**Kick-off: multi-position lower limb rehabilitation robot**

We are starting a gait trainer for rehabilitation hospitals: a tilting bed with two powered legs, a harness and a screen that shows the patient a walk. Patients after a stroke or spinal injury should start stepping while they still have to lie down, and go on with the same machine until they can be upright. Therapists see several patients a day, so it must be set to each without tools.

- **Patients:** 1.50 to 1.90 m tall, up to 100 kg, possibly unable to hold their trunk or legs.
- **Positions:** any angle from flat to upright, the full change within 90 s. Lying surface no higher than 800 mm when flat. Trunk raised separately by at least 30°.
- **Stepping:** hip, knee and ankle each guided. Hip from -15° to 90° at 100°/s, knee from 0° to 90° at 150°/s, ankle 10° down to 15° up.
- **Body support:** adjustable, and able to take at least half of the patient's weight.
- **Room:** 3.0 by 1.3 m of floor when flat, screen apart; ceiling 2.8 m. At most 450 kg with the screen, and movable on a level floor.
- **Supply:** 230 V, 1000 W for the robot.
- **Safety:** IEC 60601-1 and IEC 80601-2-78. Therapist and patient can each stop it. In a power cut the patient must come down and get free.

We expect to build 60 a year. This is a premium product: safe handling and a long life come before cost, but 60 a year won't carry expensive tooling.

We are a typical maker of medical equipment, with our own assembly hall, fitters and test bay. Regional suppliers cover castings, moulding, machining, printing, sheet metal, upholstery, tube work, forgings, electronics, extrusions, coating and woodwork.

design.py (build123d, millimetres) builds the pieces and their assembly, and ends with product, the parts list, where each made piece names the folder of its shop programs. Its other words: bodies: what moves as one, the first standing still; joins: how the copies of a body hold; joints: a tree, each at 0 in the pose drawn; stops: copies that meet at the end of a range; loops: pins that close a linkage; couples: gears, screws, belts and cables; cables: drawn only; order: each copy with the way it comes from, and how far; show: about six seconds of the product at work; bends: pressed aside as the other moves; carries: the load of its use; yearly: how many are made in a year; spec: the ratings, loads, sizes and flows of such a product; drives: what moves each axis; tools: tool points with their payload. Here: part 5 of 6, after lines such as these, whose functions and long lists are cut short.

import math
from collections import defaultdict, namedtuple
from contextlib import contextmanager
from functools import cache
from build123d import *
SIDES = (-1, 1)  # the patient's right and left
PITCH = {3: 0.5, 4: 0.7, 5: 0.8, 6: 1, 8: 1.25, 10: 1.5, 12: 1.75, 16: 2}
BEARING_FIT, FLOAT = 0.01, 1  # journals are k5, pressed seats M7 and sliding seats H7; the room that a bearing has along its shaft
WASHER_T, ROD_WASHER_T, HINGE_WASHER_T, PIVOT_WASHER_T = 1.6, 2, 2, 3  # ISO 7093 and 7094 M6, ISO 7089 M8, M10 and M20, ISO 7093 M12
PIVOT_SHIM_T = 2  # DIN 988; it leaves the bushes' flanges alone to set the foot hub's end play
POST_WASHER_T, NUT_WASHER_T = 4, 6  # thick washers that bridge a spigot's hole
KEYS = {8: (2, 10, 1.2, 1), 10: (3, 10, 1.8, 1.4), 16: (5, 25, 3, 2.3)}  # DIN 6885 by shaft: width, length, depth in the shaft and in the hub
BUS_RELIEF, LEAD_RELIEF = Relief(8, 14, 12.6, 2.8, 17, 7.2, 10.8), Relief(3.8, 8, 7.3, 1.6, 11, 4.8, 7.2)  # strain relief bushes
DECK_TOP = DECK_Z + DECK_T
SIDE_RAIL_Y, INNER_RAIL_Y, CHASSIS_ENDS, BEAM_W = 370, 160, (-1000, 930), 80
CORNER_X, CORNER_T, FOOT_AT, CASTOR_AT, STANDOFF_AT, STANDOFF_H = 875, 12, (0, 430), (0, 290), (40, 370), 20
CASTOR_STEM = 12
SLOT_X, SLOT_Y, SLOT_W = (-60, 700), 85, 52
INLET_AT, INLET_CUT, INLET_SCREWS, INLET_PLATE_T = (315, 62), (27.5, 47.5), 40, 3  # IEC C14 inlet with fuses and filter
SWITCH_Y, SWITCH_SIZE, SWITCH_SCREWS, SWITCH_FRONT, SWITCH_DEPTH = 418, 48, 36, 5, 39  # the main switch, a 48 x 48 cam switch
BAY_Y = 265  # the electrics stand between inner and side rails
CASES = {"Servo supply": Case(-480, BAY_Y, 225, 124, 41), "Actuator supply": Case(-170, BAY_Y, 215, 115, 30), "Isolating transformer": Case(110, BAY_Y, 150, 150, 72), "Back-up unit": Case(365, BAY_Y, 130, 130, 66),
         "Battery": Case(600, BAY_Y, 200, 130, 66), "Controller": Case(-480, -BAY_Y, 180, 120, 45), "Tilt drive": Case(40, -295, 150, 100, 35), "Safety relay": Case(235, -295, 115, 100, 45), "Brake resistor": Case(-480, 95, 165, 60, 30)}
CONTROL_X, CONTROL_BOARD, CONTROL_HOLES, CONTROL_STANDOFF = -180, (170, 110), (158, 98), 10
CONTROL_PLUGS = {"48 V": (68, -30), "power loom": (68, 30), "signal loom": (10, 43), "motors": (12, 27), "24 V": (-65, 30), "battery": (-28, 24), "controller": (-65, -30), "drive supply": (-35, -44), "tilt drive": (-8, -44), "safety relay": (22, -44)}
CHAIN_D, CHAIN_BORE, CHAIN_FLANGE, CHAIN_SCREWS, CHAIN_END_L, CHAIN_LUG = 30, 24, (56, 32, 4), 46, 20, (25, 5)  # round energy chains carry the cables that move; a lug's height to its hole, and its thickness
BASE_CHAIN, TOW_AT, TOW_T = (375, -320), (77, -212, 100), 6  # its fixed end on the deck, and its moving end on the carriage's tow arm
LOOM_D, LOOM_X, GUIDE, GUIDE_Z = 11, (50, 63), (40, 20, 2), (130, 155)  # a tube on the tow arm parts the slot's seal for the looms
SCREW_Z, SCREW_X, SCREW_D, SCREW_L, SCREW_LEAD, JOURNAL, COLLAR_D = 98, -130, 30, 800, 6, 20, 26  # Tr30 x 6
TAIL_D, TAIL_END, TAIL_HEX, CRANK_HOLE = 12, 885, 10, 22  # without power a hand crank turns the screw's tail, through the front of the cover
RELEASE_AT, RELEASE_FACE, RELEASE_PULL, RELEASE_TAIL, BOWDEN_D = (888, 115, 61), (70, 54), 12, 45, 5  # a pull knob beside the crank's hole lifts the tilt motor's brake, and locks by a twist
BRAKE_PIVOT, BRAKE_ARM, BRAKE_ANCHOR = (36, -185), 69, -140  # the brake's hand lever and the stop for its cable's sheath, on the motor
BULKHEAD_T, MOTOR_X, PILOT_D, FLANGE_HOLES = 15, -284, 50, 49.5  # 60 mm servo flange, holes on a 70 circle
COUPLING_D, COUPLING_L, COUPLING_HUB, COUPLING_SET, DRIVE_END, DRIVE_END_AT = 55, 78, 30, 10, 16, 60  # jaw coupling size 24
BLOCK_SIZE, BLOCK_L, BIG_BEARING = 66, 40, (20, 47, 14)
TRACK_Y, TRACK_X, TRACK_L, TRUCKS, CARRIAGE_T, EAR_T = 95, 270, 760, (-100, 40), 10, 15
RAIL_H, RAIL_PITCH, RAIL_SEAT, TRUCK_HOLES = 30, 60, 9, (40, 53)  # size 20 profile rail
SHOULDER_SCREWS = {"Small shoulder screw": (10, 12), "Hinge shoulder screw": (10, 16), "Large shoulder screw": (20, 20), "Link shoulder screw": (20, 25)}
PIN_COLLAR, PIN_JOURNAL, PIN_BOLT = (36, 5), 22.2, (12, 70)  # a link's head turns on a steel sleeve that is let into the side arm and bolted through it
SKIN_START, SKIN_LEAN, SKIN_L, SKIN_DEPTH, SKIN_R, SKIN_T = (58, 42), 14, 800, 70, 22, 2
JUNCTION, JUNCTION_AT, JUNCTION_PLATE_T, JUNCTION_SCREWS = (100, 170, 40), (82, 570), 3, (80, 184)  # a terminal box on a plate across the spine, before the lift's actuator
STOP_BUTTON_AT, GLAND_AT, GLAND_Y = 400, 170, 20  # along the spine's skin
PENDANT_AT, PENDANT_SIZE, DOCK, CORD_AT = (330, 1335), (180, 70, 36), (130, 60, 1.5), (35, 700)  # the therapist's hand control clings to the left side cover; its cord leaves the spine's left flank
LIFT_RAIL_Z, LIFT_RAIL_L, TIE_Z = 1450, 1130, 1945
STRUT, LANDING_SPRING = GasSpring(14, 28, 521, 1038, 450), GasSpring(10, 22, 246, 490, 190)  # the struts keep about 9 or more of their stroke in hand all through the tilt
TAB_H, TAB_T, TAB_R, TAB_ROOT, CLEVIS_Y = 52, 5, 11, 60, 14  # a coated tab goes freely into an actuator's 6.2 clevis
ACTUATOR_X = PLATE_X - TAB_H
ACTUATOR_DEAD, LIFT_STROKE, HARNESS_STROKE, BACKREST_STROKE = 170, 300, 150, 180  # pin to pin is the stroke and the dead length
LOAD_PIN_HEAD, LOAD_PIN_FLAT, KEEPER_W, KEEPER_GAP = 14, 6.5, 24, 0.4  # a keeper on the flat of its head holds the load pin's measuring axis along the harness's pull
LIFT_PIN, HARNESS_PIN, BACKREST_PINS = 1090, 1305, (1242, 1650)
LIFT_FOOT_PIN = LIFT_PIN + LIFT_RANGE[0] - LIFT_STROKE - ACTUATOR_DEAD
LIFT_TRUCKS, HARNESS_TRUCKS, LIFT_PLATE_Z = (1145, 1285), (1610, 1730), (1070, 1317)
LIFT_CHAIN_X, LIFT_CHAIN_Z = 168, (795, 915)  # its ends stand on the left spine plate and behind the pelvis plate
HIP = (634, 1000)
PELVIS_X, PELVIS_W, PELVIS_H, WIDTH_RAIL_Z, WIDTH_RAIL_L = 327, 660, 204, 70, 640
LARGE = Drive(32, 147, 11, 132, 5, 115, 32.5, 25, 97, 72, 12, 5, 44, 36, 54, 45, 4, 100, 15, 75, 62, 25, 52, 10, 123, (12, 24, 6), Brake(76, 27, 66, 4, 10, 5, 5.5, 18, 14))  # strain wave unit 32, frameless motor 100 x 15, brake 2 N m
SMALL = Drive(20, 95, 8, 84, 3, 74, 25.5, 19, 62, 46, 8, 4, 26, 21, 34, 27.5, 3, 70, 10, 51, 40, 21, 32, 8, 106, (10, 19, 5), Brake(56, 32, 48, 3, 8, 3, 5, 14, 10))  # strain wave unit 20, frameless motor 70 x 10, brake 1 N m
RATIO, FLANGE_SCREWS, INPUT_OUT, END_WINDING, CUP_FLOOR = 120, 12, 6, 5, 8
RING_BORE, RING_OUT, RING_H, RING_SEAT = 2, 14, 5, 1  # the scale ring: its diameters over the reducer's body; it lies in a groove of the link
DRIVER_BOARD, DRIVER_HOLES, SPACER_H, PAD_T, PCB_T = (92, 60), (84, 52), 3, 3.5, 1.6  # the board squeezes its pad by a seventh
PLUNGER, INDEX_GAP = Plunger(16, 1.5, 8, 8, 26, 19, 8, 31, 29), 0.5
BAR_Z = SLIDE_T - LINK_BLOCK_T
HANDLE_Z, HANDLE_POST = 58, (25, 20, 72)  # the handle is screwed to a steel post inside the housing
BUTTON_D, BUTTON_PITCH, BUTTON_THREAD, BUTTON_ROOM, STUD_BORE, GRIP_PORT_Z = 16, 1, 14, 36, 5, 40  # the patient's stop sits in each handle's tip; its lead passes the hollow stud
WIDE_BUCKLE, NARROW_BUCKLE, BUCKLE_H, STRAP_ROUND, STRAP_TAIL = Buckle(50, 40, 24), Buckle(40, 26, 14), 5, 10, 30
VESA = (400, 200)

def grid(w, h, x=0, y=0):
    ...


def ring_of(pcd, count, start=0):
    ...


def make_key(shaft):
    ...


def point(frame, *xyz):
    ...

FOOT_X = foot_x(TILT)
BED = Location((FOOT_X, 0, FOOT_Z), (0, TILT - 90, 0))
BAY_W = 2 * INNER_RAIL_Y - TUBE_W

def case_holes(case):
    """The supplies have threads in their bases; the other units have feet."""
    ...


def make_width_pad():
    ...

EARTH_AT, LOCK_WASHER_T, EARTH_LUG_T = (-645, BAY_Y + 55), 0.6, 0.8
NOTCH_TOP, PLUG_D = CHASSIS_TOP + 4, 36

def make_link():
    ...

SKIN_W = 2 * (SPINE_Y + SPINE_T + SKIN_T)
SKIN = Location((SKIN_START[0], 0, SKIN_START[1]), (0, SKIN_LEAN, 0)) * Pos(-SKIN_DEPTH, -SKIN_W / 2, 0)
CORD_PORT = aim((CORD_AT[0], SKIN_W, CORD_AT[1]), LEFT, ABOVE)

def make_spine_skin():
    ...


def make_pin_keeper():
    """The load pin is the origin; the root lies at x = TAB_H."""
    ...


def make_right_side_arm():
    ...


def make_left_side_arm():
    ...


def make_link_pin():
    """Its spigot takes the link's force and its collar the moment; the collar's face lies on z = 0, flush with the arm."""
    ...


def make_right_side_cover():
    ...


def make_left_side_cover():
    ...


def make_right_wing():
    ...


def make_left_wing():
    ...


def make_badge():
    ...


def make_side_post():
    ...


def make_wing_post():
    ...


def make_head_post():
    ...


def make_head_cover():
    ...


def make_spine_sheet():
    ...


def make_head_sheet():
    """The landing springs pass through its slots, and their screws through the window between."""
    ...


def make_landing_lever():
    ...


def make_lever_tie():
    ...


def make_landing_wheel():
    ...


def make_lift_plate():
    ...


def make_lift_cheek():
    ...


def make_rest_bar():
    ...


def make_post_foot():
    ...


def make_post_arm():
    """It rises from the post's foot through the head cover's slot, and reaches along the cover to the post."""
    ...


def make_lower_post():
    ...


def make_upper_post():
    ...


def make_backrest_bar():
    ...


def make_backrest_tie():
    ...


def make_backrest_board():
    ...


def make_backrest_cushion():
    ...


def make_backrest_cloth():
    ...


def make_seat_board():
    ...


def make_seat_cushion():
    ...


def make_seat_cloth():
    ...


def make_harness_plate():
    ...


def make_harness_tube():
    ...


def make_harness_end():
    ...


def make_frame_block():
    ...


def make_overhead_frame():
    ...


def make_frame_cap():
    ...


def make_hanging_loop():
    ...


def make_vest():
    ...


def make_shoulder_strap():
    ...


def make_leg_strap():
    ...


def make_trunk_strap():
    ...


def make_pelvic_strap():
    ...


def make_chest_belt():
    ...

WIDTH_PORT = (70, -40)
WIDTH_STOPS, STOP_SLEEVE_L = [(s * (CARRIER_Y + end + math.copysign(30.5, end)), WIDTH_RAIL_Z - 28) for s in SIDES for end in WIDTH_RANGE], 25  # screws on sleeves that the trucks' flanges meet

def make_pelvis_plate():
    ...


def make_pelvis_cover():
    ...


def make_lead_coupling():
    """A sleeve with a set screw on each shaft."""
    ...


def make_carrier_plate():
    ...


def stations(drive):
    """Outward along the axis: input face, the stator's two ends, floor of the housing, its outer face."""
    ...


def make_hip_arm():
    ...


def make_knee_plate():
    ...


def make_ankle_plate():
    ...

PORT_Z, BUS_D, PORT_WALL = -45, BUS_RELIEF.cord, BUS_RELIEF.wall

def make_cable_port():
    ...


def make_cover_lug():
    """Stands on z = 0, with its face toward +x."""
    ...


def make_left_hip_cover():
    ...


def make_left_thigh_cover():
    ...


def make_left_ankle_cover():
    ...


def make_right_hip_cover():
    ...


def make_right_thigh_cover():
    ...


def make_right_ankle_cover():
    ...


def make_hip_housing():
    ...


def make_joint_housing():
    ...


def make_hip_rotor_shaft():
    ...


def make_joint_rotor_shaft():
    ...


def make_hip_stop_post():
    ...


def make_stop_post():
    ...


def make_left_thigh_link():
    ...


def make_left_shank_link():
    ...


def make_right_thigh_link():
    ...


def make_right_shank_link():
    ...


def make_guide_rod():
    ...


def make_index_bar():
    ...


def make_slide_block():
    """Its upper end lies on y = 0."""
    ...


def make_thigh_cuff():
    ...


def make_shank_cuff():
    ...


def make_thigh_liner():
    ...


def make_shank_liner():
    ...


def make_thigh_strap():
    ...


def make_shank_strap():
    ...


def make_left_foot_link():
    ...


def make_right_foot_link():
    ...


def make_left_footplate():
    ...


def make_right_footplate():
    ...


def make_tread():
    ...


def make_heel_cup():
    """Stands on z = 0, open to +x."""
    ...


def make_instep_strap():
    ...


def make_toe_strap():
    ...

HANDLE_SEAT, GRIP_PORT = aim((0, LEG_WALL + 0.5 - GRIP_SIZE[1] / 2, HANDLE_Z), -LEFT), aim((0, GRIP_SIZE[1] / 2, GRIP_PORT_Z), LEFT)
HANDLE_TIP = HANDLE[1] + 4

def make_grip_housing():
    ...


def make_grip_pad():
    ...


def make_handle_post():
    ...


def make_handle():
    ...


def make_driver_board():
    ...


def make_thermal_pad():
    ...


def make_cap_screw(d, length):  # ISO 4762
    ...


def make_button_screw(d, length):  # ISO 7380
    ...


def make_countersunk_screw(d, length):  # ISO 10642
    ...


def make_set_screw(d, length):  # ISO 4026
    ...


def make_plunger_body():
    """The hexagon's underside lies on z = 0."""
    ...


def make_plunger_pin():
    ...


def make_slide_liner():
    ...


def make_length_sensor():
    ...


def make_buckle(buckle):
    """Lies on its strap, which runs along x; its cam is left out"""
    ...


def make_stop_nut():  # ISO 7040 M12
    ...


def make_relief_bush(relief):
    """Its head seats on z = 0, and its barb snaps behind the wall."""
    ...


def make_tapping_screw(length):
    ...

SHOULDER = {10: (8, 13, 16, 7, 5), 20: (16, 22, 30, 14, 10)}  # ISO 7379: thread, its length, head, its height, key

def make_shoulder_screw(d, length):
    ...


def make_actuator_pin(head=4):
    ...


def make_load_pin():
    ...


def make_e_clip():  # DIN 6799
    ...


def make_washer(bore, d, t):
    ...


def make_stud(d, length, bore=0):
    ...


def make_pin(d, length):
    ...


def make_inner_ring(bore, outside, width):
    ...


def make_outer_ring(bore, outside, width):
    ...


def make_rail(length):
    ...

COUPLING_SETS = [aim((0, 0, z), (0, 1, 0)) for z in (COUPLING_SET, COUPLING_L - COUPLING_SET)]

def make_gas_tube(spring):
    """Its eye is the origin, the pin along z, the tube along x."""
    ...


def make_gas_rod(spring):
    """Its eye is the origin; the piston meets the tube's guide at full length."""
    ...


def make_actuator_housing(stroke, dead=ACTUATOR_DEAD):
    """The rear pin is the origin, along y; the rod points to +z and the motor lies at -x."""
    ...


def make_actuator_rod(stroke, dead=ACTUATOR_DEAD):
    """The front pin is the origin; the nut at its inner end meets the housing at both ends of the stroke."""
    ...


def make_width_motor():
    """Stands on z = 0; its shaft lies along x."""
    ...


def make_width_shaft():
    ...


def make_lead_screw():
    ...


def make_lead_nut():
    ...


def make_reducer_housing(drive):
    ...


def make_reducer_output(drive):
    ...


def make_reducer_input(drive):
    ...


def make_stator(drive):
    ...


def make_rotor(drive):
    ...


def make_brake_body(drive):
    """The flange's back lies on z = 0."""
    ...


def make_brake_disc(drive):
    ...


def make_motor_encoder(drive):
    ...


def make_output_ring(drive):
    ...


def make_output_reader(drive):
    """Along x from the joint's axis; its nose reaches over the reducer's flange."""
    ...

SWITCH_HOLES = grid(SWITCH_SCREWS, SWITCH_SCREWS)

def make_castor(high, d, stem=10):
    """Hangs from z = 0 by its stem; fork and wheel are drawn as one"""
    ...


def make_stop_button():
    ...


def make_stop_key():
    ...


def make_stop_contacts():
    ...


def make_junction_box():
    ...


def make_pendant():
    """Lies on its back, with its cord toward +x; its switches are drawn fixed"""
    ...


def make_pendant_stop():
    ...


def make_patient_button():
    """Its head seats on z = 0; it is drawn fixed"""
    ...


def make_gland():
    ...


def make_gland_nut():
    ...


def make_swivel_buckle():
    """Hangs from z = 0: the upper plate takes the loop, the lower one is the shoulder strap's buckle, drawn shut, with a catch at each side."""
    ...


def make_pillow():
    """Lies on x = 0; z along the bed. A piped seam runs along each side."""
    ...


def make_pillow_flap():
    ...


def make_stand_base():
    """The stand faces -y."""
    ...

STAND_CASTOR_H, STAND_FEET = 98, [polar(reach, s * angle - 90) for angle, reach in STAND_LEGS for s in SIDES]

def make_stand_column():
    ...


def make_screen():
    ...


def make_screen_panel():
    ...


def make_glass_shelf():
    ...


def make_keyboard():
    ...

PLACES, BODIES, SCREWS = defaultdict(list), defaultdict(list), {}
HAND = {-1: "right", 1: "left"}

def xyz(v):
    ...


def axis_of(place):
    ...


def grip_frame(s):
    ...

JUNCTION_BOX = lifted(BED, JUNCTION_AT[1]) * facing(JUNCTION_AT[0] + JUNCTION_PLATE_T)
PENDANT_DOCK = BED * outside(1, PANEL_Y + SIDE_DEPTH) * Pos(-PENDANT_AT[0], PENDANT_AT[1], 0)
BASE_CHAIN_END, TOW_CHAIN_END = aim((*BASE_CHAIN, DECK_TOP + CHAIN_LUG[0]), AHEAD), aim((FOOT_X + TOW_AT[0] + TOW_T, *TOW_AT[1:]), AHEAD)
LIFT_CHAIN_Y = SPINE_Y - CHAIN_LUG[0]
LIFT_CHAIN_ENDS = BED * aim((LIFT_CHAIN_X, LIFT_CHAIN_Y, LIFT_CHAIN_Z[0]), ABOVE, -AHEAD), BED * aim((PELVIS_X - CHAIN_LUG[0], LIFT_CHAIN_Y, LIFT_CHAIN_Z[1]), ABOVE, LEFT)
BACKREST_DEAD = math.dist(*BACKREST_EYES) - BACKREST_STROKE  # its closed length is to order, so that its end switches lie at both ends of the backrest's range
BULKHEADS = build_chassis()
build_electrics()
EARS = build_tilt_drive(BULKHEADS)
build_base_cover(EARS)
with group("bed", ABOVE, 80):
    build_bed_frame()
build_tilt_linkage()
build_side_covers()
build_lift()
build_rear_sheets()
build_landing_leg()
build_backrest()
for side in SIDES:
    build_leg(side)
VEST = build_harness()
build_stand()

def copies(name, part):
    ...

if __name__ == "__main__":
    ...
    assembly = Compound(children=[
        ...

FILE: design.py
        *copies("Pendant", make_pendant()),  # Pendant
        *copies("Pendant stop", make_pendant_stop()),  # Pendant stop
        *copies("Junction box", make_junction_box()),  # Junction box
        *copies("Spine skin", make_spine_skin()),  # Spine skin
        *copies("Stop button", make_stop_button()),  # Stop button
        *copies("Stop key", make_stop_key()),  # Stop key
        *copies("Stop contacts", make_stop_contacts()),  # Stop contacts
        *copies("Cable gland", make_gland()),  # Cable gland
        *copies("Gland nut", make_gland_nut()),  # Gland nut

        *copies("Right side arm", make_right_side_arm()),  # Right side arm
        *copies("Button screw M8x25", make_button_screw(8, 25)),  # Button screw M8x25
        *copies("Lift rail", make_rail(LIFT_RAIL_L)),  # Lift rail
        *copies("Left side arm", make_left_side_arm()),  # Left side arm
        *copies("Pivot shim", make_washer(20.1, 28, PIVOT_SHIM_T)),  # Pivot shim
        *copies("Pivot washer", make_washer(21, 37, PIVOT_WASHER_T)),  # Pivot washer
        *copies("Large shoulder screw", make_shoulder_screw(*SHOULDER_SCREWS["Large shoulder screw"])),  # Large shoulder screw
        *copies("Link shoulder screw", make_shoulder_screw(*SHOULDER_SCREWS["Link shoulder screw"])),  # Link shoulder screw
        *copies("Link", make_link()),  # Link
        *copies("Link pin", make_link_pin()),  # Link pin
        *copies("Link washer", make_washer(13, 37, PIVOT_WASHER_T)),  # Link washer
        *copies("Nut washer", make_washer(13, 30, NUT_WASHER_T)),  # Nut washer
        *copies("Cap screw M12x70", make_cap_screw(*PIN_BOLT)),  # Cap screw M12x70
        *copies("Link nut", make_stop_nut()),  # Link nut
        *copies("Strut tube", make_gas_tube(STRUT)),  # Strut tube
        *copies("Strut rod", make_gas_rod(STRUT)),  # Strut rod
        *copies("Small shoulder screw", make_shoulder_screw(*SHOULDER_SCREWS["Small shoulder screw"])),  # Small shoulder screw
        *copies("Hinge shoulder screw", make_shoulder_screw(*SHOULDER_SCREWS["Hinge shoulder screw"])),  # Hinge shoulder screw
        *copies("Hinge washer", make_washer(10.5, 20, HINGE_WASHER_T)),  # Hinge washer
        *copies("Right side cover", make_right_side_cover()),  # Right side cover
        *copies("Side post", make_side_post()),  # Side post
        *copies("Badge", make_badge()),  # Badge
        *copies("Button screw M5x12", make_button_screw(5, 12)),  # Button screw M5x12
        *copies("Right wing", make_right_wing()),  # Right wing
        *copies("Wing post", make_wing_post()),  # Wing post
        *copies("Left side cover", make_left_side_cover()),  # Left side cover
        *copies("Left wing", make_left_wing()),  # Left wing
        *copies("Harness plate", make_harness_plate()),  # Harness plate
        *copies("Harness tube", make_harness_tube()),  # Harness tube
        *copies("Harness end", make_harness_end()),  # Harness end
        *copies("Cap screw M6x16", make_cap_screw(6, 16)),  # Cap screw M6x16
        *copies("Post foot", make_post_foot()),  # Post foot
        *copies("Post arm", make_post_arm()),  # Post arm
        *copies("Post stud", make_stud(10, 25)),  # Post stud
        *copies("Head cover", make_head_cover()),  # Head cover
        *copies("Head post", make_head_post()),  # Head post
        *copies("Cap screw M5x20", make_cap_screw(5, 20)),  # Cap screw M5x20
        *copies("Lower post", make_lower_post()),  # Lower post
        *copies("Upper post", make_upper_post()),  # Upper post
        *copies("Lift plate", make_lift_plate()),  # Lift plate
        *copies("Lift cheek", make_lift_cheek()),  # Lift cheek
        *copies("Pelvis plate", make_pelvis_plate()),  # Pelvis plate
        *copies("Width pad", make_width_pad()),  # Width pad
        *copies("Rest bar", make_rest_bar()),  # Rest bar
        *copies("Width rail", make_rail(WIDTH_RAIL_L)),  # Width rail
        *copies("Width motor", make_width_motor()),  # Width motor
        *copies("Width motor shaft", make_width_shaft()),  # Width motor shaft
        *copies("Stop sleeve", make_washer(6.4, 10, STOP_SLEEVE_L)),  # Stop sleeve
        *copies("Cap screw M6x35", make_cap_screw(6, 35)),  # Cap screw M6x35
        *copies("Lead coupling", make_lead_coupling()),  # Lead coupling
        *copies("Carrier plate", make_carrier_plate()),  # Carrier plate
        *copies("Hip arm", make_hip_arm()),  # Hip arm
        *copies("Right lead nut", make_lead_nut()),  # Right lead nut
        *copies("Right lead screw", make_lead_screw()),  # Right lead screw
        *copies("Cap screw M4x12", make_cap_screw(4, 12)),  # Cap screw M4x12
        *copies("Handle post", make_handle_post()),  # Handle post
        *copies("Hip stop post", make_hip_stop_post()),  # Hip stop post
        *copies("Stop post", make_stop_post()),  # Stop post
        *copies("Post washer", make_washer(8.4, 17, POST_WASHER_T)),  # Post washer
        *copies("Cap screw M8x20", make_cap_screw(8, 20)),  # Cap screw M8x20
        *copies("Hip reducer housing", make_reducer_housing(LARGE)),  # Hip reducer housing
        *copies("Hip reducer output", make_reducer_output(LARGE)),  # Hip reducer output
        *copies("Hip reducer input", make_reducer_input(LARGE)),  # Hip reducer input
        *copies("Hip rotor shaft", make_hip_rotor_shaft()),  # Hip rotor shaft
        *copies("Hip rotor", make_rotor(LARGE)),  # Hip rotor
        *copies("Cap screw M3x25", make_cap_screw(3, 25)),  # Cap screw M3x25
        *copies("Cap screw M4x30", make_cap_screw(4, 30)),  # Cap screw M4x30
        *copies("Hip housing", make_hip_housing()),  # Hip housing
        *copies("Hip bearing outer ring", make_outer_ring(*LARGE.bearing)),  # Hip bearing outer ring
        *copies("Hip bearing inner ring", make_inner_ring(*LARGE.bearing)),  # Hip bearing inner ring
        *copies("Rotor bearing outer ring", make_outer_ring(*SMALL.bearing)),  # Rotor bearing outer ring
        *copies("Rotor bearing inner ring", make_inner_ring(*SMALL.bearing)),  # Rotor bearing inner ring
        *copies("Hip stator", make_stator(LARGE)),  # Hip stator
        *copies("Cap screw M5x30", make_cap_screw(5, 30)),  # Cap screw M5x30
        *copies("Cap screw M5x12", make_cap_screw(5, 12)),  # Cap screw M5x12
        *copies("Hip brake key", make_key(LARGE.brake.bore)),  # Hip brake key
        *copies("Hip brake body", make_brake_body(LARGE)),  # Hip brake body
        *copies("Hip brake disc", make_brake_disc(LARGE)),  # Hip brake disc
        *copies("Encoder magnet", make_pin(6, 3)),  # Encoder magnet
        *copies("Hip motor encoder", make_motor_encoder(LARGE)),  # Hip motor encoder
        *copies("Cap screw M4x40", make_cap_screw(4, 40)),  # Cap screw M4x40
        *copies("Hip output reader", make_output_reader(LARGE)),  # Hip output reader
        *copies("Cap screw M3x12", make_cap_screw(3, 12)),  # Cap screw M3x12
        *copies("Thermal pad", make_thermal_pad()),  # Thermal pad
        *copies("Board spacer", make_washer(3.2, 6, SPACER_H)),  # Board spacer
        *copies("Driver board", make_driver_board()),  # Driver board
        *copies("Right hip cover", make_right_hip_cover()),  # Right hip cover
        *copies("Cable port", make_cable_port()),  # Cable port
        *copies("Cover lug", make_cover_lug()),  # Cover lug
        *copies("Relief bush", make_relief_bush(BUS_RELIEF)),  # Relief bush
        *copies("Tapping screw 4.2x19", make_tapping_screw(19)),  # Tapping screw 4.2x19
        *copies("Grip housing", make_grip_housing()),  # Grip housing
        *copies("Grip pad", make_grip_pad()),  # Grip pad
        *copies("Handle", make_handle()),  # Handle
        *copies("Handle stud", make_stud(10, 25, STUD_BORE)),  # Handle stud
        *copies("Patient button", make_patient_button()),  # Patient button
        *copies("Lead bush", make_relief_bush(LEAD_RELIEF)),  # Lead bush
        *copies("Left lead nut", make_lead_nut()),  # Left lead nut
        *copies("Left lead screw", make_lead_screw()),  # Left lead screw
        *copies("Left hip cover", make_left_hip_cover()),  # Left hip cover
        *copies("Pelvis cover", make_pelvis_cover()),  # Pelvis cover
        *copies("Seat board", make_seat_board()),  # Seat board
        *copies("Tapping screw 4.2x25", make_tapping_screw(25)),  # Tapping screw 4.2x25
        *copies("Seat cushion", make_seat_cushion()),  # Seat cushion
        *copies("Seat cloth", make_seat_cloth()),  # Seat cloth
        *copies("Backrest actuator housing", make_actuator_housing(BACKREST_STROKE, BACKREST_DEAD)),  # Backrest actuator housing
        *copies("Backrest actuator rod", make_actuator_rod(BACKREST_STROKE, BACKREST_DEAD)),  # Backrest actuator rod
        *copies("Long actuator housing", make_actuator_housing(LIFT_STROKE)),  # Long actuator housing
        *copies("Long actuator rod", make_actuator_rod(LIFT_STROKE)),  # Long actuator rod
        *copies("Actuator pin", make_actuator_pin()),  # Actuator pin
        *copies("Load pin", make_load_pin()),  # Load pin
        *copies("Pin keeper", make_pin_keeper()),  # Pin keeper
        *copies("Pin clip", make_e_clip()),  # Pin clip
        *copies("Cap screw M8x16", make_cap_screw(8, 16)),  # Cap screw M8x16
        *copies("Short actuator housing", make_actuator_housing(HARNESS_STROKE)),  # Short actuator housing
        *copies("Short actuator rod", make_actuator_rod(HARNESS_STROKE)),  # Short actuator rod
        *copies("Spine sheet", make_spine_sheet()),  # Spine sheet
        *copies("Head sheet", make_head_sheet()),  # Head sheet
        *copies("Lever tie", make_lever_tie()),  # Lever tie
        *copies("Landing lever", make_landing_lever()),  # Landing lever
        *copies("Landing wheel", make_landing_wheel()),  # Landing wheel
        *copies("Landing spring tube", make_gas_tube(LANDING_SPRING)),  # Landing spring tube
        *copies("Landing spring rod", make_gas_rod(LANDING_SPRING)),  # Landing spring rod
        *copies("Backrest tie", make_backrest_tie()),  # Backrest tie
        *copies("Backrest bar", make_backrest_bar()),  # Backrest bar
        *copies("Backrest board", make_backrest_board()),  # Backrest board
        *copies("Button screw M5x20", make_button_screw(5, 20)),  # Button screw M5x20
        *copies("Backrest cushion", make_backrest_cushion()),  # Backrest cushion
        *copies("Backrest cloth", make_backrest_cloth()),  # Backrest cloth
        *copies("Pillow flap", make_pillow_flap()),  # Pillow flap
        *copies("Pillow", make_pillow()),  # Pillow
        *copies("Right thigh link", make_right_thigh_link()),  # Right thigh link
        *copies("Hip output ring", make_output_ring(LARGE)),  # Hip output ring
        *copies("Guide rod", make_guide_rod()),  # Guide rod
        *copies("Set screw M5x5", make_set_screw(5, 5)),  # Set screw M5x5
        *copies("Slide block", make_slide_block()),  # Slide block
        *copies("Slide liner", make_slide_liner()),  # Slide liner
        *copies("Index bar", make_index_bar()),  # Index bar
        *copies("Countersunk screw M5x16", make_countersunk_screw(5, 16)),  # Countersunk screw M5x16
        *copies("Plunger body", make_plunger_body()),  # Plunger body
        *copies("Plunger pin", make_plunger_pin()),  # Plunger pin
        *copies("Plunger spacer", make_washer(PLUNGER.d + 0.2, 20, PLUNGER.thread + INDEX_GAP - BAR_Z - SMALL.plate)),  # Plunger spacer
        *copies("Length sensor", make_length_sensor()),  # Length sensor
        *copies("Rod washer", make_washer(6.6, 22, ROD_WASHER_T)),  # Rod washer
        *copies("Button screw M6x12", make_button_screw(6, 12)),  # Button screw M6x12
        *copies("Thigh cuff", make_thigh_cuff()),  # Thigh cuff
        *copies("Shank cuff", make_shank_cuff()),  # Shank cuff
        *copies("Wide buckle", make_buckle(WIDE_BUCKLE)),  # Wide buckle
        *copies("Narrow buckle", make_buckle(NARROW_BUCKLE)),  # Narrow buckle
        *copies("Thigh liner", make_thigh_liner()),  # Thigh liner
        *copies("Shank liner", make_shank_liner()),  # Shank liner
        *copies("Thigh strap", make_thigh_strap()),  # Thigh strap
        *copies("Shank strap", make_shank_strap()),  # Shank strap
        *copies("Knee plate", make_knee_plate()),  # Knee plate
        *copies("Joint reducer housing", make_reducer_housing(SMALL)),  # Joint reducer housing
        *copies("Joint reducer output", make_reducer_output(SMALL)),  # Joint reducer output
        *copies("Joint reducer input", make_reducer_input(SMALL)),  # Joint reducer input
        *copies("Joint rotor shaft", make_joint_rotor_shaft()),  # Joint rotor shaft
        *copies("Joint rotor", make_rotor(SMALL)),  # Joint rotor
        *copies("Joint housing", make_joint_housing()),  # Joint housing
        *copies("Joint stator", make_stator(SMALL)),  # Joint stator
        *copies("Joint brake key", make_key(SMALL.brake.bore)),  # Joint brake key
        *copies("Joint brake body", make_brake_body(SMALL)),  # Joint brake body
        *copies("Joint brake disc", make_brake_disc(SMALL)),  # Joint brake disc
        *copies("Joint motor encoder", make_motor_encoder(SMALL)),  # Joint motor encoder
        *copies("Cap screw M3x45", make_cap_screw(3, 45)),  # Cap screw M3x45
        *copies("Joint output reader", make_output_reader(SMALL)),  # Joint output reader
        *copies("Right thigh cover", make_right_thigh_cover()),  # Right thigh cover
        *copies("Right shank link", make_right_shank_link()),  # Right shank link
        *copies("Joint output ring", make_output_ring(SMALL)),  # Joint output ring
        *copies("Ankle plate", make_ankle_plate()),  # Ankle plate
        *copies("Right ankle cover", make_right_ankle_cover()),  # Right ankle cover
        *copies("Right footplate", make_right_footplate()),  # Right footplate
        *copies("Right foot link", make_right_foot_link()),  # Right foot link
        *copies("Countersunk screw M6x16", make_countersunk_screw(6, 16)),  # Countersunk screw M6x16
        *copies("Tread", make_tread()),  # Tread
        *copies("Heel cup", make_heel_cup()),  # Heel cup
        *copies("Button screw M5x8", make_button_screw(5, 8)),  # Button screw M5x8
        *copies("Instep strap", make_instep_strap()),  # Instep strap
        *copies("Toe strap", make_toe_strap()),  # Toe strap
        *copies("Left thigh link", make_left_thigh_link()),  # Left thigh link
        *copies("Left foot link", make_left_foot_link()),  # Left foot link
        *copies("Left thigh cover", make_left_thigh_cover()),  # Left thigh cover
        *copies("Left shank link", make_left_shank_link()),  # Left shank link
        *copies("Left ankle cover", make_left_ankle_cover()),  # Left ankle cover
        *copies("Left footplate", make_left_footplate()),  # Left footplate
        *copies("Overhead frame", make_overhead_frame()),  # Overhead frame
        *copies("Frame block", make_frame_block()),  # Frame block
        *copies("Frame cap", make_frame_cap()),  # Frame cap
        *copies("Cap screw M10x65", make_cap_screw(10, 65)),  # Cap screw M10x65
        *copies("Shoulder strap", make_shoulder_strap()),  # Shoulder strap
        *copies("Hanging loop", make_hanging_loop()),  # Hanging loop
        *copies("Swivel buckle", make_swivel_buckle()),  # Swivel buckle
        *copies("Vest", make_vest()),  # Vest
        *copies("Chest belt", make_chest_belt()),  # Chest belt
        *copies("Leg strap", make_leg_strap()),  # Leg strap
        *copies("Trunk strap", make_trunk_strap()),  # Trunk strap
        *copies("Pelvic strap", make_pelvic_strap()),  # Pelvic strap
        *copies("Stand base", make_stand_base()),  # Stand base
        *copies("Stand column", make_stand_column()),  # Stand column
        *copies("Glass shelf", make_glass_shelf()),  # Glass shelf
        *copies("Stand castor", make_castor(STAND_CASTOR_H, 75)),  # Stand castor
        *copies("Screen", make_screen()),  # Screen
        *copies("Screen panel", make_screen_panel()),  # Screen panel
        *copies("Keyboard", make_keyboard()),  # Keyboard
    ])


# ================================================================ the product
STEEL, SHEET_STEEL, ALU, SOFT_ALU, STAINLESS = "structural steel S355", "mild steel S235", "aluminium 6061-T6", "aluminium 5052-H32", "stainless steel 304"
WHITE, GREY, DARK = "#f1f0ea", "#8c8f94", "#3c3e44"
MADE = [
    (STEEL, "dark grey paint", "Deck, Pivot beam, Side rail, Rear stub, Front beam, Inner rail, Bulkhead, Bulkhead rib, Corner plate, Link lug, Roller pad, Cover pad, Inlet plate, Track pad, Chain lug"),
    (STEEL, "black paint", "Carriage plate, Carriage ear, Nut wall, Tow arm, Loom guide"),
    (SHEET_STEEL, "dark grey paint", "Release bracket"),
    (STEEL, f"{WHITE} paint", "Foot hub, Spine plate, Cross beam, Spine rib, Actuator tab, Trunk tube, Trunk tie, Lift pad, End plate, Side tube, Panel arm, Small lug, Harness plate, Harness tube, Harness end, "
                              "Post foot, Post arm, Lift plate, Pin keeper, Lift cheek, Pelvis plate, Width pad, Rest bar, Backrest tie, Backrest bar"),
    (SHEET_STEEL, f"{WHITE} paint", "Spine skin, Apron, Side panel, Junction plate, Pendant dock"),
    (STEEL, f"{DARK} paint", "Carrier plate, Hip arm, Handle post"),
    ("steel C45", "blackened steel", "Bearing block, Lead coupling, Hip stop post, Stop post"),
    ("alloy steel 42CrMo4", "chrome", "Guide rod"),
    ("alloy steel 42CrMo4", "blackened steel", "Link pin"),
    (STAINLESS, "chrome", "Link, Lever tie, Landing lever, Overhead frame"),
    ("stainless steel 303", "stainless steel", "Hip rotor shaft, Joint rotor shaft"),
    (ALU, "aluminium", "Right side arm, Left side arm, Frame block, Frame cap, Hip housing, Joint housing, Knee plate, Ankle plate, Right thigh link, Left thigh link, Right shank link, Left shank link, Slide block, Cover bar"),
    (ALU, f"{WHITE} paint", "Lower post, Upper post, Handle"),
    (ALU, f"{DARK} paint", "Right foot link, Left foot link, Right footplate, Left footplate"),
    (ALU, "black anodised aluminium", "Index bar"),
    (SOFT_ALU, "aluminium", "Slot strip"),
    (SOFT_ALU, f"{WHITE} paint", "Spine sheet, Head sheet"),
    (SOFT_ALU, "black paint", "Thigh cuff, Shank cuff"),
    ("ABS", "#e6e0c8 plastic", "Base cover"),
    ("ABS", f"{WHITE} plastic", "Right side cover, Left side cover, Right wing, Left wing, Head cover, Side post, Wing post, Head post"),
    ("ABS", "#9a9ca3 plastic", "Badge"),
    ("acetal (POM)", "#e8e2c0 plastic", "Landing wheel"),
    ("PA12", f"{DARK} plastic", "Right hip cover, Left hip cover, Right thigh cover, Left thigh cover, Right ankle cover, Left ankle cover, Cable port, Cover lug, Pelvis cover"),
    ("PA12", "black plastic", "Heel cup, Guide liner"),
    ("PA12", "#d8a820 paint", "Grip housing"),
    ("rubber", "black rubber", "Grip pad, Tread"),
    ("silicone", "grey rubber", "Thermal pad"),
    ("plywood", "beech", "Backrest board, Seat board"),
    ("foam", "#d8d0b0 plastic", "Backrest cushion, Seat cushion"),
    ("foam", "black rubber", "Thigh liner, Shank liner"),
    ("fabric", f"{GREY} fabric", "Vest, Chest belt, Trunk strap"),
    ("fabric", "#5a7aa8 fabric", "Backrest cloth, Seat cloth"),
    ("fabric", "black fabric", "Leg strap, Pelvic strap, Thigh strap, Shank strap, Instep strap, Toe strap"),
    ("FR4", "green plastic", "Driver board, Control board"),
]


def bought(what, material, finish, grams, *threads):
    return {"bought": what, "material": material, "finish": finish, "grams": grams, **({"threads": [t for row in threads for t in row]} if threads else {})}


def thread(male, d, z0, z1, points=((0, 0),), pitch=None):
    return [{"male": male, "d": d, "pitch": pitch or PITCH[d], "from": xyz((x, y, z0)), "to": xyz((x, y, z1))} for x, y in points]


def joint_parts(size, drive, torques, motor, brake, grams):
    gear = f"strain wave reducer, high-torque hollow unit {drive.size}, {RATIO} to 1, {torques[0]} N m on average, {torques[1]} at peak, bore {drive.bore}, with strain gauge torque sensor 5 V, output 0.5 to 4.5 V"
    frameless, width = f"frameless torque motor {drive.motor} x {drive.stack}, bore {drive.rotor}, {motor} N m, 48 V", KEYS[drive.brake.bore][0]
    brake = f"spring-applied brake with flange, {brake[0]} N m, 24 V {brake[1]} W, keyed bore {drive.brake.bore}"
    face = stations(drive)[0]
    return {f"{size} reducer housing": bought(gear, "steel", "steel", grams[0]),
            f"{size} reducer output": bought(gear, "steel", "steel", grams[1], thread(False, drive.out_screw, drive.out_z, drive.out_z - 1.5 * drive.out_screw, ring_of(drive.out_pcd, drive.out_n))),
            f"{size} reducer input": bought(gear, "steel", "steel", grams[2], thread(False, drive.in_screw, face, face + drive.in_screw + 1.5, ring_of(drive.in_pcd, 6))),
            f"{size} stator": bought(frameless, "electrical steel and copper", "copper", grams[3]), f"{size} rotor": bought(frameless, "steel and magnets", "steel", grams[4]),
            f"{size} brake body": bought(brake, "steel", "blackened steel", grams[6]), f"{size} brake disc": bought(brake, "steel", "steel", grams[7]),
            f"{size} brake key": bought(f"parallel key {width} x {width} x 10, DIN 6885 A", "steel C45", "steel", round(0.075 * width ** 2, 1)),
            f"{size} motor encoder": bought(f"magnetic encoder module {drive.brake.d}, 14 bit, 5 V 0.2 W", "FR4 and PBT", "black plastic", grams[8]),
            f"{size} output ring": bought(f"magnetic scale ring {drive.body + RING_OUT} x {drive.body + RING_BORE}, absolute", "steel", "blackened steel", grams[5]),
            f"{size} output reader": bought(f"read head for scale ring {drive.body + RING_OUT}, 19 bit, 5 V 0.5 W", "PBT", "black plastic", 8)}


def actuator_parts(name, stroke, rating, grams):
    what = f"medical bed actuator 24 V, {rating}, self-locking, with safety nut, hand release, Hall sensor and end switches, travel {stroke}"
    return {f"{name} housing": bought(what, "aluminium and zinc", "aluminium", grams[0]), f"{name} rod": bought(what, "stainless steel", "chrome", grams[1])}


def gas_parts(name, spring, newtons, finish, grams):
    what = f"gas spring with eyes {spring.rod}/{spring.tube}, stroke {spring.stroke}, length {spring.length}, {newtons} N"
    return {f"{name} tube": bought(what, "steel", finish, grams[0]), f"{name} rod": bought(what, "steel", "chrome", grams[1])}


def supply(name, what, grams):
    return {name: bought(what, "aluminium", "aluminium", grams, thread(False, 4, 0, 6, case_holes(CASES[name])))}


TILT_SCREW = "rolled lead screw Tr30 x 6, self-locking, with flanged bronze nut and safety nut, greased, ends machined and keyed to order"
TILT_MOTOR, WIDTH_MOTOR = "servo motor 48 V 600 W with absolute encoder, 2 N m holding brake with hand release lever, and planetary gearbox 32 to 1, 57 N m, keyed shaft", "worm gear motor 24 V 12 W, 40 rpm, 0.15 A idle and 2 N m at 0.5 A, double shaft, with encoder"
STOP_BUTTON, ROLLER, CART, MONITOR = "emergency stop 22 mm, key release, 2 NC", "fixed castor 50, polyurethane, 150 kg", "screen cart with glass shelf and castors", "monitor 50 inch, 230 V 90 W"
SLING, PILLOW = "suspension strap of 45 webbing with sewn loop, swivel and quick-release buckle that stays shut under load, 10 kN", "head pillow 450 x 350 with fixing flap"
INDEX_PLUNGER = "index plunger M16x1.5, pin 8, travel 8, with rest position"
BRAKE_RELEASE, MAIN_SWITCH = f"twist-lock pull control M12 with Bowden cable, travel {RELEASE_PULL}", f"on-off main switch with 3 poles, 250 V 16 A, {SWITCH_SIZE} square, for a {INLET_PLATE_T} mm panel"
PENDANT = "wired hand control 24 V with emergency stop 2 NC, two-channel enabling switch, keys for up, down and reset, a magnet in its back and a coiled cord"
BOUGHT = {
    **{name: {"bought": what, "finish": "zinc steel"} for name, what in SCREWS.items()},
    "Post stud": {"bought": "ROD M10x25"}, "Pin clip": {"bought": "DIN6799 8"}, "Encoder magnet": {"bought": "MAGNET 6x3"},
    **{f"{name} {ring} ring": {"bought": what} for name, what in (("Hip bearing", "BEARING 6901"), ("Rotor bearing", "BEARING 6800"), ("End bearing", "BEARING 6204")) for ring in ("outer", "inner")},
    **{f"Thrust bearing {ring} ring": bought("angular contact ball bearing 7204, 20 x 47 x 14", "bearing steel", "steel", grams) for ring, grams in (("outer", 75), ("inner", 35))},
    "Large washer": bought("large washer ISO 7093 M6", "steel", "zinc steel", 3), "Plunger spacer": bought("distance bush for index plunger M16, 20 x 13.5", "steel", "zinc steel", 11.5), "Foot nut": {"bought": "ISO4035 M16", "finish": "zinc steel"},
    "Pivot washer": {"bought": "ISO7089 M20", "finish": "zinc steel"}, "Pivot shim": bought("shim ring 20 x 28 x 2, DIN 988", "steel", "steel", 4.7), "Board spacer": bought("round spacer for M3, 6 x 3", "aluminium", "aluminium", 0.2),
    "Stop sleeve": bought(f"spacer sleeve for M6, 10 x {STOP_SLEEVE_L}", "steel", "zinc steel", 9),
    "Plunger body": bought(INDEX_PLUNGER, "steel", "zinc steel", 35, thread(True, PLUNGER.d, -1, -PLUNGER.thread, pitch=PLUNGER.pitch)), "Plunger pin": bought(INDEX_PLUNGER, "hardened steel and PA6", "black plastic", 35),
    "Rod washer": bought("extra large washer ISO 7094 M6", "steel", "zinc steel", 5.4), "Slide liner": bought("PTFE-lined plain bush 16 x 18 x 20", "steel, bronze and PTFE", "tin", 8),
    "Length sensor": bought("magnetically worked foil potentiometer, sealed, travel 130, 10 kOhm", "PET", "black plastic", 8),
    "Wide buckle": bought("quick-release cam buckle for 50 webbing, 6 kN", "aluminium and steel", "blackened steel", 45), "Narrow buckle": bought("quick-release cam buckle for 40 webbing, 4 kN", "aluminium and steel", "blackened steel", 25),
    "Relief bush": bought("strain relief bushing, hole 14 x 12.6, round cord 8", "PA6", "black plastic", 2.1),
    "Lead bush": bought("strain relief bushing, hole 8 x 7.3, round cord 3.8", "PA6", "black plastic", 0.5),
    "Handle stud": bought(f"hollow stud M10 x 25, bore {STUD_BORE}", "steel", "zinc steel", 9, thread(True, 10, 0, -25)),
    "Patient button": bought("stop push button 16 mm, raised, 2 NC, 24 V 3 A", "stainless steel and PA6", "#c0281e plastic", 14, thread(True, BUTTON_D, 0, -BUTTON_THREAD, pitch=BUTTON_PITCH)),
    "Pendant": bought(PENDANT, "ABS and neodymium magnet", "grey plastic", 340), "Pendant stop": bought(PENDANT, "PA6", "#c0281e plastic", 12),
    "Slot seal": bought("slit slot seal, EPDM strip 65 x 1.5", "rubber", "black rubber", 90),
    "Jaw coupling": bought("jaw coupling size 24, 60 N m, both bores 16 with keyway", "steel", "blackened steel", 980,
                           [{"male": False, "d": 5, "pitch": PITCH[5], "from": xyz(point(place, 0, 0, COUPLING_D / 2)), "to": xyz(point(place, 0, 0, DRIVE_END / 2 + KEYS[DRIVE_END][3]))} for place in COUPLING_SETS]),
    "Lock washer": bought("serrated lock washer M5, DIN 6798 A", "spring steel", "zinc steel", 0.3), "Earth lug": bought("earth ring terminal M5 for 1.5 mm2, DIN 46234", "copper", "tin", 1),
    "Actuator pin": bought("clevis pin 10 x 33 with groove", "steel", "zinc steel", 28),
    **{name: bought(f"shoulder screw {d} x {length}, M{SHOULDER[d][0]}, ISO 7379, 12.9", "alloy steel 12.9", "blackened steel" if d < 20 else "steel", grams, thread(True, SHOULDER[d][0], 0, -SHOULDER[d][1]))
       for (name, (d, length)), grams in zip(SHOULDER_SCREWS.items(), (22, 24, 156, 168))},
    "Hinge washer": {"bought": "ISO7089 M10", "finish": "zinc steel"},
    "Link washer": bought("large washer ISO 7093 M12", "steel", "zinc steel", 22), "Link nut": {"bought": "ISO7040 M12", "finish": "zinc steel"},
    "Nut washer": bought("heavy washer DIN 7349 M12, 200 HV", "steel", "zinc steel", 27), "Post washer": bought(f"hardened spacer washer for M8, 17 x {POST_WASHER_T}", "steel", "blackened steel", 5),
    "Load pin": bought("load pin 10 x 33 with groove and keeper flat, 2 kN, with amplifier 24 V, output 0 to 3 V", "stainless steel", "stainless steel", 45),
    "Chain end": bought(f"end fitting for round energy chain {CHAIN_D}, with strain relief", "PA6", "black plastic", 20),
    "Hand crank": bought("hand crank with universal joint and socket 10", "steel", "zinc steel", 665), "Crank clip": bought("self-adhesive tool clip for rod 12", "PA6", "black plastic", 4),
    "Flanged bush": bought("PTFE-lined flanged bush 20 x 23 x 16.5, 42 kN", "steel, bronze and PTFE", "tin", 16),
    "Lock nut": bought("precision lock nut with locking pins KMT4, M20 x 1, 140 kN", "steel", "steel", 110, thread(False, 20, 0, 18, pitch=1)),
    "Cover standoff": bought("hexagon standoff M6 x 20, male and female", "steel", "zinc steel", 11, thread(True, 6, 0, -10), thread(False, 6, STANDOFF_H, STANDOFF_H - 13)),
    "Board standoff": bought("hexagon standoff M3 x 10, male and female", "brass", "brass", 2, thread(True, 3, 0, -6), thread(False, 3, CONTROL_STANDOFF, CONTROL_STANDOFF - 6.6)),
    "Levelling foot": bought("levelling foot M16, plate 60, 8 kN", "steel", "zinc steel", 380, thread(True, 16, 33, 116)),
    "Castor": bought(f"heavy-duty swivel castor 65 with cast polyamide wheel and stem M{CASTOR_STEM}, 200 kg", "steel and PA6", "grey plastic", 460, thread(True, CASTOR_STEM, 0, 12)),
    "Hole plug": bought(f"hole plug {PLUG_D}", "PP", "#d9d2b4 plastic", 10), "Crank plug": bought(f"hole plug {CRANK_HOLE}", "PP", "#d9d2b4 plastic", 4),
    "Roller bracket": bought(ROLLER, "steel", "zinc steel", 190), "Rest roller": bought(ROLLER, "polyurethane", "#d9d2b4 plastic", 50),
    **{name: bought(f"profile rail 20, {length} long", "steel", "steel", round(2.2 * length)) for name, length in (("Track rail", TRACK_L), ("Lift rail", LIFT_RAIL_L), ("Width rail", WIDTH_RAIL_L))},
    "Truck": bought("carriage for profile rail 20, flanged, 17.8 kN", "steel", "steel", 400, thread(False, 6, RAIL_H, RAIL_H - 10, grid(*TRUCK_HOLES))),
    "Screw key": bought("parallel key 5 x 5 x 25, DIN 6885 A", "steel C45", "steel", 4.7),
    "Tilt screw": bought(TILT_SCREW, "steel C45", "steel", 4050, thread(True, 20, FLOAT - BLOCK_L, -DRIVE_END_AT, pitch=1)), "Tilt nut": bought(TILT_SCREW, "bronze", "bronze", 470),
    "Tilt motor": bought(TILT_MOTOR, "aluminium and steel", "black paint", 3100, thread(False, 6, 0, -14, grid(FLANGE_HOLES, FLANGE_HOLES))), "Tilt motor shaft": bought(TILT_MOTOR, "steel", "steel", 90),
    "Brake lever": bought(TILT_MOTOR, "steel", "zinc steel", 45), "Release nut": {"bought": "ISO4035 M12", "finish": "zinc steel"},
    "Release sleeve": bought(BRAKE_RELEASE, "steel", "zinc steel", 28, thread(True, 12, 0, -16)), "Release knob": bought(BRAKE_RELEASE, "steel and PA6", "#c0281e plastic", 20),
    "Width motor": bought(WIDTH_MOTOR, "zinc and steel", "steel", 480), "Width motor shaft": bought(WIDTH_MOTOR, "steel", "steel", 60),
    **{f"{hand} lead {part}": bought(f"lead screw and nut Tr12 x 3, {hand.lower()} hand", *rest) for hand in ("Left", "Right") for part, *rest in (("screw", "steel", "steel", 170), ("nut", "bronze", "bronze", 55))},
    **actuator_parts("Long actuator", LIFT_STROKE, "6 kN at 4 A", (1632, 828)), **actuator_parts("Short actuator", HARNESS_STROKE, "1.5 kN at 2.2 A", (1380, 520)),
    **actuator_parts("Backrest actuator", BACKREST_STROKE, "6 kN at 4 A, closed length to order", (1632, 828)),
    **gas_parts("Strut", STRUT, 800, "black paint", (655, 640)), **gas_parts("Landing spring", LANDING_SPRING, 150, "black paint", (205, 170)),
    **joint_parts("Hip", LARGE, (216, 333), 2.4, (2, 15), (3060, 900, 400, 505, 177, 58, 560, 53, 32)), **joint_parts("Joint", SMALL, (64, 113), 0.75, (1, 9), (938, 276, 130, 195, 72, 38, 360, 25, 18)),
    **supply("Servo supply", "enclosed medical power supply 48 V 600 W, with fan", 980), **supply("Actuator supply", "enclosed medical power supply 24 V 350 W, with fan", 760),
    "Isolating transformer": bought("toroidal isolating transformer 230 V 1000 VA with thermal fuse", "steel and copper", "black paint", 7200),
    "Battery": bought("lead battery pack 48 V 2.2 Ah with fuse", "lead and ABS", "dark grey plastic", 3900),
    "Back-up unit": bought("DC back-up unit 48 V 20 A with battery charger, changeover under 44 V, deep-discharge cut-off, 24 V 3 A output and remote off", "aluminium", "aluminium", 650),
    "Controller": bought("fanless real-time computer 24 V 25 W with CAN and HDMI", "aluminium", "black paint", 1100),
    "Tilt drive": bought("servo drive 48 V 30 A peak with two-channel safe torque off, jog inputs and brake chopper, on at 57 V", "aluminium", "aluminium", 520),
    "Brake resistor": bought("braking resistor 4.7 Ohm 200 W in aluminium case, with thermal switch", "aluminium", "aluminium", 450),
    "Safety relay": bought("two-channel safety relay 24 V with monitored manual reset and contactors 48 V 60 A", "PA6", "#d8a820 plastic", 480),
    "Mains inlet": bought("IEC C14 inlet 250 V 10 A with two fuses and filter", "PA6", "black plastic", 45),
    "Switch plate": bought(MAIN_SWITCH, "ABS", "grey plastic", 9), "Switch knob": bought(MAIN_SWITCH, "PA6", "black plastic", 8),
    "Switch body": bought(MAIN_SWITCH, "PA6", "black plastic", 72, thread(False, 4, -INLET_PLATE_T, -INLET_PLATE_T - 12, SWITCH_HOLES)),
    "Stop button": bought(STOP_BUTTON, "PA6", "#c0281e plastic", 45), "Stop key": bought(STOP_BUTTON, "brass", "chrome", 8), "Stop contacts": bought(STOP_BUTTON, "PA6", "black plastic", 35),
    "Junction box": bought("terminal box 170 x 100 x 40 with 48 four-wire spring terminals, 24 A", "PA6", "grey plastic", 480),
    "Cable gland": bought("cable gland M20", "nickel-plated brass", "chrome", 38, thread(True, 20, 0, -10, pitch=1.5)), "Gland nut": bought("gland lock nut M20", "nickel-plated brass", "chrome", 8, thread(False, 20, -SKIN_T, -SKIN_T - 5, pitch=1.5)),
    "Hanging loop": bought(SLING, "fabric", "black fabric", 20), "Swivel buckle": bought(SLING, "stainless steel", "blackened steel", 190), "Shoulder strap": bought(SLING, "fabric", "dark grey fabric", 40),

    "Pillow": bought(PILLOW, "fabric", "#e4e2e6 fabric", 550), "Pillow flap": bought(PILLOW, "fabric", "#e4e2e6 fabric", 20),
    "Stand base": bought(CART, "aluminium", "aluminium", 9000), "Stand column": bought(CART, "aluminium", "aluminium", 9500), "Glass shelf": bought(CART, "glass", "clear", 3700), "Stand castor": bought(CART, "PA6", "grey plastic", 230),
    "Screen": bought(MONITOR, "ABS and steel", "black plastic", 8500, thread(False, 6, 0, 10, grid(*VESA))), "Screen panel": bought(MONITOR, "glass", "#2a2d33 plastic", 3500),
    "Keyboard": bought("wireless keyboard with its cells", "ABS", "black plastic", 480),
}


def cable(d, *runs, finish="black rubber", bend=0):
    """Each run is a body, a frame and corners in it; the corners are rounded as far as their neighbours allow."""
    corners = [(body, point(frame, *corner)) for body, frame, *spots in runs for corner in spots]
    ways = [b - a for (_, a), (_, b) in zip(corners, corners[1:])]
    needs = [0, *(math.tan(math.radians(a.get_angle(b)) / 2) for a, b in zip(ways, ways[1:])), 0]
    radii = [(way.length - 2) / (a + b + 1e-9) for way, a, b in zip(ways, needs, needs[1:])]
    through = [(*corners[0], ways[0])]
    for (body, at), before, after, need, radius in zip(corners[1:], ways, ways[1:], needs[1:], map(min, radii, radii[1:])):
        cut = need * min(radius, bend or 9 * d)
        through += [(body, at - before.normalized() * cut, before), (body, at + after.normalized() * cut, after)]
    return {"d": d, "finish": finish, "through": [[body, xyz(at), xyz(way.normalized())] for body, at, way in (*through, (*corners[-1], ways[-1]))]}


def in_base(d, *corners, **more):
    return cable(d, ("base", Location(), *corners), **more)


def at_plug(name, high):
    """Straight up from a plug of the control board."""
    x, y = CONTROL_PLUGS[name]
    return [(CONTROL_X + x, y - BAY_Y, z) for z in (DECK_TOP + CONTROL_STANDOFF + 12, high)]


def base_cables():
    """What crosses from bay to bay goes round behind the tilt motor, clear of the carriage and its chain."""
    inlet, (earth_x, earth_y) = (CHASSIS_ENDS[0] + 22, INLET_AT[0]), EARTH_AT
    switch, corner = CHASSIS_ENDS[0] + SWITCH_DEPTH, (BAY_W / 2 - 6, DECK_TOP + 3)
    drive_top, relay_top, resistor_top = (DECK_TOP + CASES[name].height for name in ("Tilt drive", "Safety relay", "Brake resistor"))
    return [
        in_base(7, (*inlet, 56), (-936, 315, 56), (-940, 338, 112), (switch - 11, 410, 112), (switch - 11, 410, INLET_AT[1] + 21.5)),
        in_base(7, (switch, 408, 55), (-812, 404, 55), (-775, 398, 106), (-675, 332, 106), (-600, 339, 85), (-40, 339, 85), (5, 315, 70), (45, 302.5, 70)),
        in_base(4, (switch, 402, 72), (-818, 397, 72), (-785, 392, 114), (-675, 326, 115), (-600, 346, 95), (200, 346, 95), (260, 310, 85), (300, 310, 85)),
        in_base(9, (430, 300, 70), (500, 300, 70)),
        in_base(3, (*inlet, 70), (-950, 315, 70), (-920, 322, 78), (-810, 322, 78), (-772, 318, 102), (earth_x - 10, earth_y, 102), (earth_x - 10, earth_y, DECK_TOP + LOCK_WASHER_T + 10), finish="#6aa832 rubber"),
        in_base(6, (45, 227.5, 70), (0, 215, 70), (-50, 225, 85), (-376, 225, 85), (-376, 225, 48)),
        in_base(6, (35, 265, 80), (-71, 265, 80), (-71, 265, 48)),
        in_base(6, (185, 265, 70), (300, 265, 70)),
        in_base(9, (300, 220, 75), (250, 220, 75), (180, 172, 100), (-270, 172, 100), (-374, 280, 100), (-374, 280, 48)),
        in_base(5, (300, 208, 88), (260, 208, 88), (200, 160, 100), (-530, 160, 100), (-585, 110, 100), (-585, -215, 100), (-330, -215, 92), *at_plug("battery", 92)[::-1]),
        in_base(9, (-374, 310, 48), (-374, 310, 114), (-600, 200, 114), (-600, -195, 114), (-60, -195, 114), (60, -258, 114), (265, -258, 114), (265, -258, relay_top)),
        in_base(6, (-71, 300, 48), (-71, 300, 112), (-570, 180, 112), (-570, -180, 104), (-480, -235, 108), *at_plug("24 V", 108)[::-1]),
        in_base(9, (177.5, -270, 50), (115, -270, 50)),
        in_base(9, (200, -295, relay_top), (200, -295, 106), *at_plug("48 V", 106)[::-1]),
        in_base(8, *at_plug("drive supply", 116), (-120, -278, 116), (230, -278, 116), (230, -278, relay_top)),
        in_base(6, (-390, -290, 60), (-340, -290, 60), (-310, -290, 90), *at_plug("controller", 90)[::-1]),
        in_base(6, *at_plug("tilt drive", 72), (-140, -338, 72), (-85, -338, 50), (-35, -338, 50)),
        in_base(6, *at_plug("safety relay", 80), (-80, -338, 80), (120, -338, 75), (150, -338, 60), (177.5, -338, 60)),
        in_base(10, (20, -258, drive_top), (20, -258, 99), (-100, -150, 99), (-410, -150, 99), (-410, -30, 99)),
        in_base(6, (-5, -262, drive_top), (-5, -262, 96), (-110, -165, 96), (-500, -165, 96), (-500, -26, 96)),
        in_base(6, (-22, -268, drive_top), (-22, -268, 96), (-118, -176, 96), (-545, -176, 96), (-545, 95, 96), (-545, 95, resistor_top)),
        in_base(7, *at_plug("motors", 80), (-130, -254, 88)),  # the signal loom's branch
        cable(BOWDEN_D, ("brake lever", Pos(MOTOR_X, BRAKE_PIVOT[0] + BRAKE_ARM, SCREW_Z), (BRAKE_PIVOT[1] + 2, 0, 0)), ("base", Location(), (-385, BRAKE_PIVOT[0] + BRAKE_ARM, SCREW_Z), (-225, *corner), (650, *corner), (730, *RELEASE_AT[1:])),
              ("release knob", Pos(*RELEASE_AT), (8 - RELEASE_TAIL, 0, 0)), bend=120),
    ]


Chain = namedtuple("Chain", "bodies ends reach")
CHAINS = {"base": Chain(("base", "carriage"), (BASE_CHAIN_END, TOW_CHAIN_END), 76), "lift": Chain(("bed", "lift"), LIFT_CHAIN_ENDS, 211)}  # reach: from the fixed end to the middle of the bend
CHAIN_BEND = 80


def through_chain(name, out=0, aside=0, start=-CHAIN_LUG[1]):
    """The runs from the fixed end round the bend to the moving end. A cable lies out toward the outside of the bend, and aside of its plane."""
    bodies, (fixed, moving), reach = CHAINS[name]
    way, span = axis_of(fixed), moving.position - fixed.position
    over = span - way * span.dot(way)
    radial, side, tip = over.normalized() * out, way.cross(over).normalized() * aside, fixed.position + way * (reach + over.length / 2 + out)
    return ((bodies[0], Location(), fixed.position + way * start - radial + side, tip - radial + side),
            (bodies[1], Location(), tip + over + radial + side, moving.position + way * start + radial + side))


def energy_chains():
    return [cable(CHAIN_D, *through_chain(name, start=CHAIN_END_L), finish="black plastic") for name in CHAINS]


def bed_looms():
    """From the control board through the base's chain to the carriage, up its guide, and in a loop to the spine's glands."""
    looms, (chain_x, chain_y), tow_y = [], BASE_CHAIN, TOW_AT[1]
    for s, start, turn, slot, out in ((-1, "power loom", 21, LOOM_X[0], 190), (1, "signal loom", 34, LOOM_X[1], 235)):
        y = chain_y - 5.5 * s
        looms.append(cable(LOOM_D, ("base", Location(), *at_plug(start, 89), (-20 - 20 * s, y, 86), (chain_x - 70, y, 86), (chain_x - 28, y, 55 - 2 * s)), *through_chain("base", s * LOOM_D / 2, start=10),
                           ("carriage", Pos(FOOT_X, 0, 0), (TOW_AT[0] + TOW_T, tow_y + s * LOOM_D / 2, TOW_AT[2]), (turn, tow_y + 5 * s, 101 + s), (slot, -SLOT_Y, 101), (slot, -SLOT_Y, GUIDE_Z[0] + 7), (slot, -SLOT_Y, GUIDE_Z[1]), (slot, -SLOT_Y, GUIDE_Z[1] + 35)),
                           ("bed", BED * SKIN * Pos(0, SKIN_W / 2, 0), (out, -45, 45), (out - 45, s * GLAND_Y, GLAND_AT), *((x, s * GLAND_Y, GLAND_AT) for x in (104, 56, 16))),
                           ("bed", JUNCTION_BOX, (s * 28, -190, 16), (s * 28, -JUNCTION[1] / 2, 16))))
    return looms


JUNCTION_TOP = (JUNCTION_AT[0] + JUNCTION_PLATE_T + JUNCTION[2] / 2, JUNCTION_AT[1] + JUNCTION[1] / 2)


def to_the_lift(y, low, out=0, aside=0):
    """From the junction box up the spine, through the lift's chain, and out of it as far as z = low."""
    (x, top), chain_y = JUNCTION_TOP, LIFT_CHAIN_Y + aside
    return (("bed", BED, (x, y, top), (x, y, top + 30), (LIFT_CHAIN_X - out, chain_y, LIFT_CHAIN_Z[0] - 35)), *through_chain("lift", out, aside), ("lift", BED, (PELVIS_X - CHAIN_LUG[0] + out, chain_y, low)))


def bed_cables():
    (x, top), gearbox, port = JUNCTION_TOP, (ACTUATOR_X + 50, HARNESS_PIN + 40), (WIDTH_PORT[0], HIP[1] + WIDTH_PORT[1])
    backrest = PLACES["Backrest actuator housing"][0]

    def along_cheek(y, low):
        return ("lift", BED, (275, y, low), (275, y, LIFT_PLATE_Z[0] + 25), (100, y, LIFT_PLATE_Z[0] + 25))

    return [
        cable(4, ("bed", JUNCTION_BOX, (0, -JUNCTION[1] / 2, 32)), ("bed", BED * SKIN, (30, SKIN_W / 2, STOP_BUTTON_AT + 19))),
        cable(BUS_D, ("bed", BED, (x + 12, -28, top), (x + 12, -28, top + 40)), ("bed", BED * SKIN * CORD_PORT, (0, 0, -75), (0, 0, 60)), ("bed", BED, (195, 200, 830), (195, 585, 830), (150, 585, 1000)),
              ("bed", PENDANT_DOCK, (180, 0, DOCK[2] + PENDANT_SIZE[2] / 2), (PENDANT_SIZE[0] / 2 + 20, 0, DOCK[2] + PENDANT_SIZE[2] / 2))),  # coiled outside the spine
        *(cable(LEAD_RELIEF.cord, *to_the_lift(14 + s * 18, 862, 6.8, s * 6), ("lift", BED, (316, s * 150, 862), (316, s * 150, 1135)),
                (f"{HAND[s]} width", grip_frame(s), (0, 175, GRIP_PORT_Z + 20), (0, 125, GRIP_PORT_Z), (0, 50, GRIP_PORT_Z), (0, -20, HANDLE_Z), (0, HANDLE_SEAT.position.Y - HANDLE_TIP + 32, HANDLE_Z)), bend=40) for s in SIDES),
        cable(5, ("bed", BED, (x, -42, top), (x, -42, top + 40), (30, -40, top + 40), (30, -36, 570)), ("lift actuator", BED, (ACTUATOR_X + 23, -20, 520), (ACTUATOR_X + 23, -20, LIFT_FOOT_PIN + 63))),
        cable(5, *to_the_lift(4, 880, 8.5), ("lift", BED, (312, port[0], 880), (312, *port), (PELVIS_X + 44, *port), (PELVIS_X + 44, port[0], 1055), (PELVIS_X + 44, 16, 1055)), bend=CHAIN_BEND),
        cable(4, *to_the_lift(11, 818, 3), along_cheek(76, 818), ("lift", BED, (100, 76, HARNESS_PIN + 60), (ACTUATOR_X, 66, HARNESS_PIN + 60), (ACTUATOR_X, 66, HARNESS_PIN), (ACTUATOR_X, CLEVIS_Y + LOAD_PIN_HEAD, HARNESS_PIN)), bend=CHAIN_BEND),
        cable(5, *to_the_lift(18, 828, -3), along_cheek(66, 828), ("harness actuator", BED, (100, 66, gearbox[1]), (gearbox[0], 55, gearbox[1]), (gearbox[0], 26, gearbox[1])), bend=CHAIN_BEND),
        cable(5, *to_the_lift(25, 880, -8.5), ("lift", BED, (290, -30, 880), (290, -75, 1175)), ("backrest actuator", backrest, (-30, -75, 40), (-30, -26, 40)), bend=CHAIN_BEND),
    ]
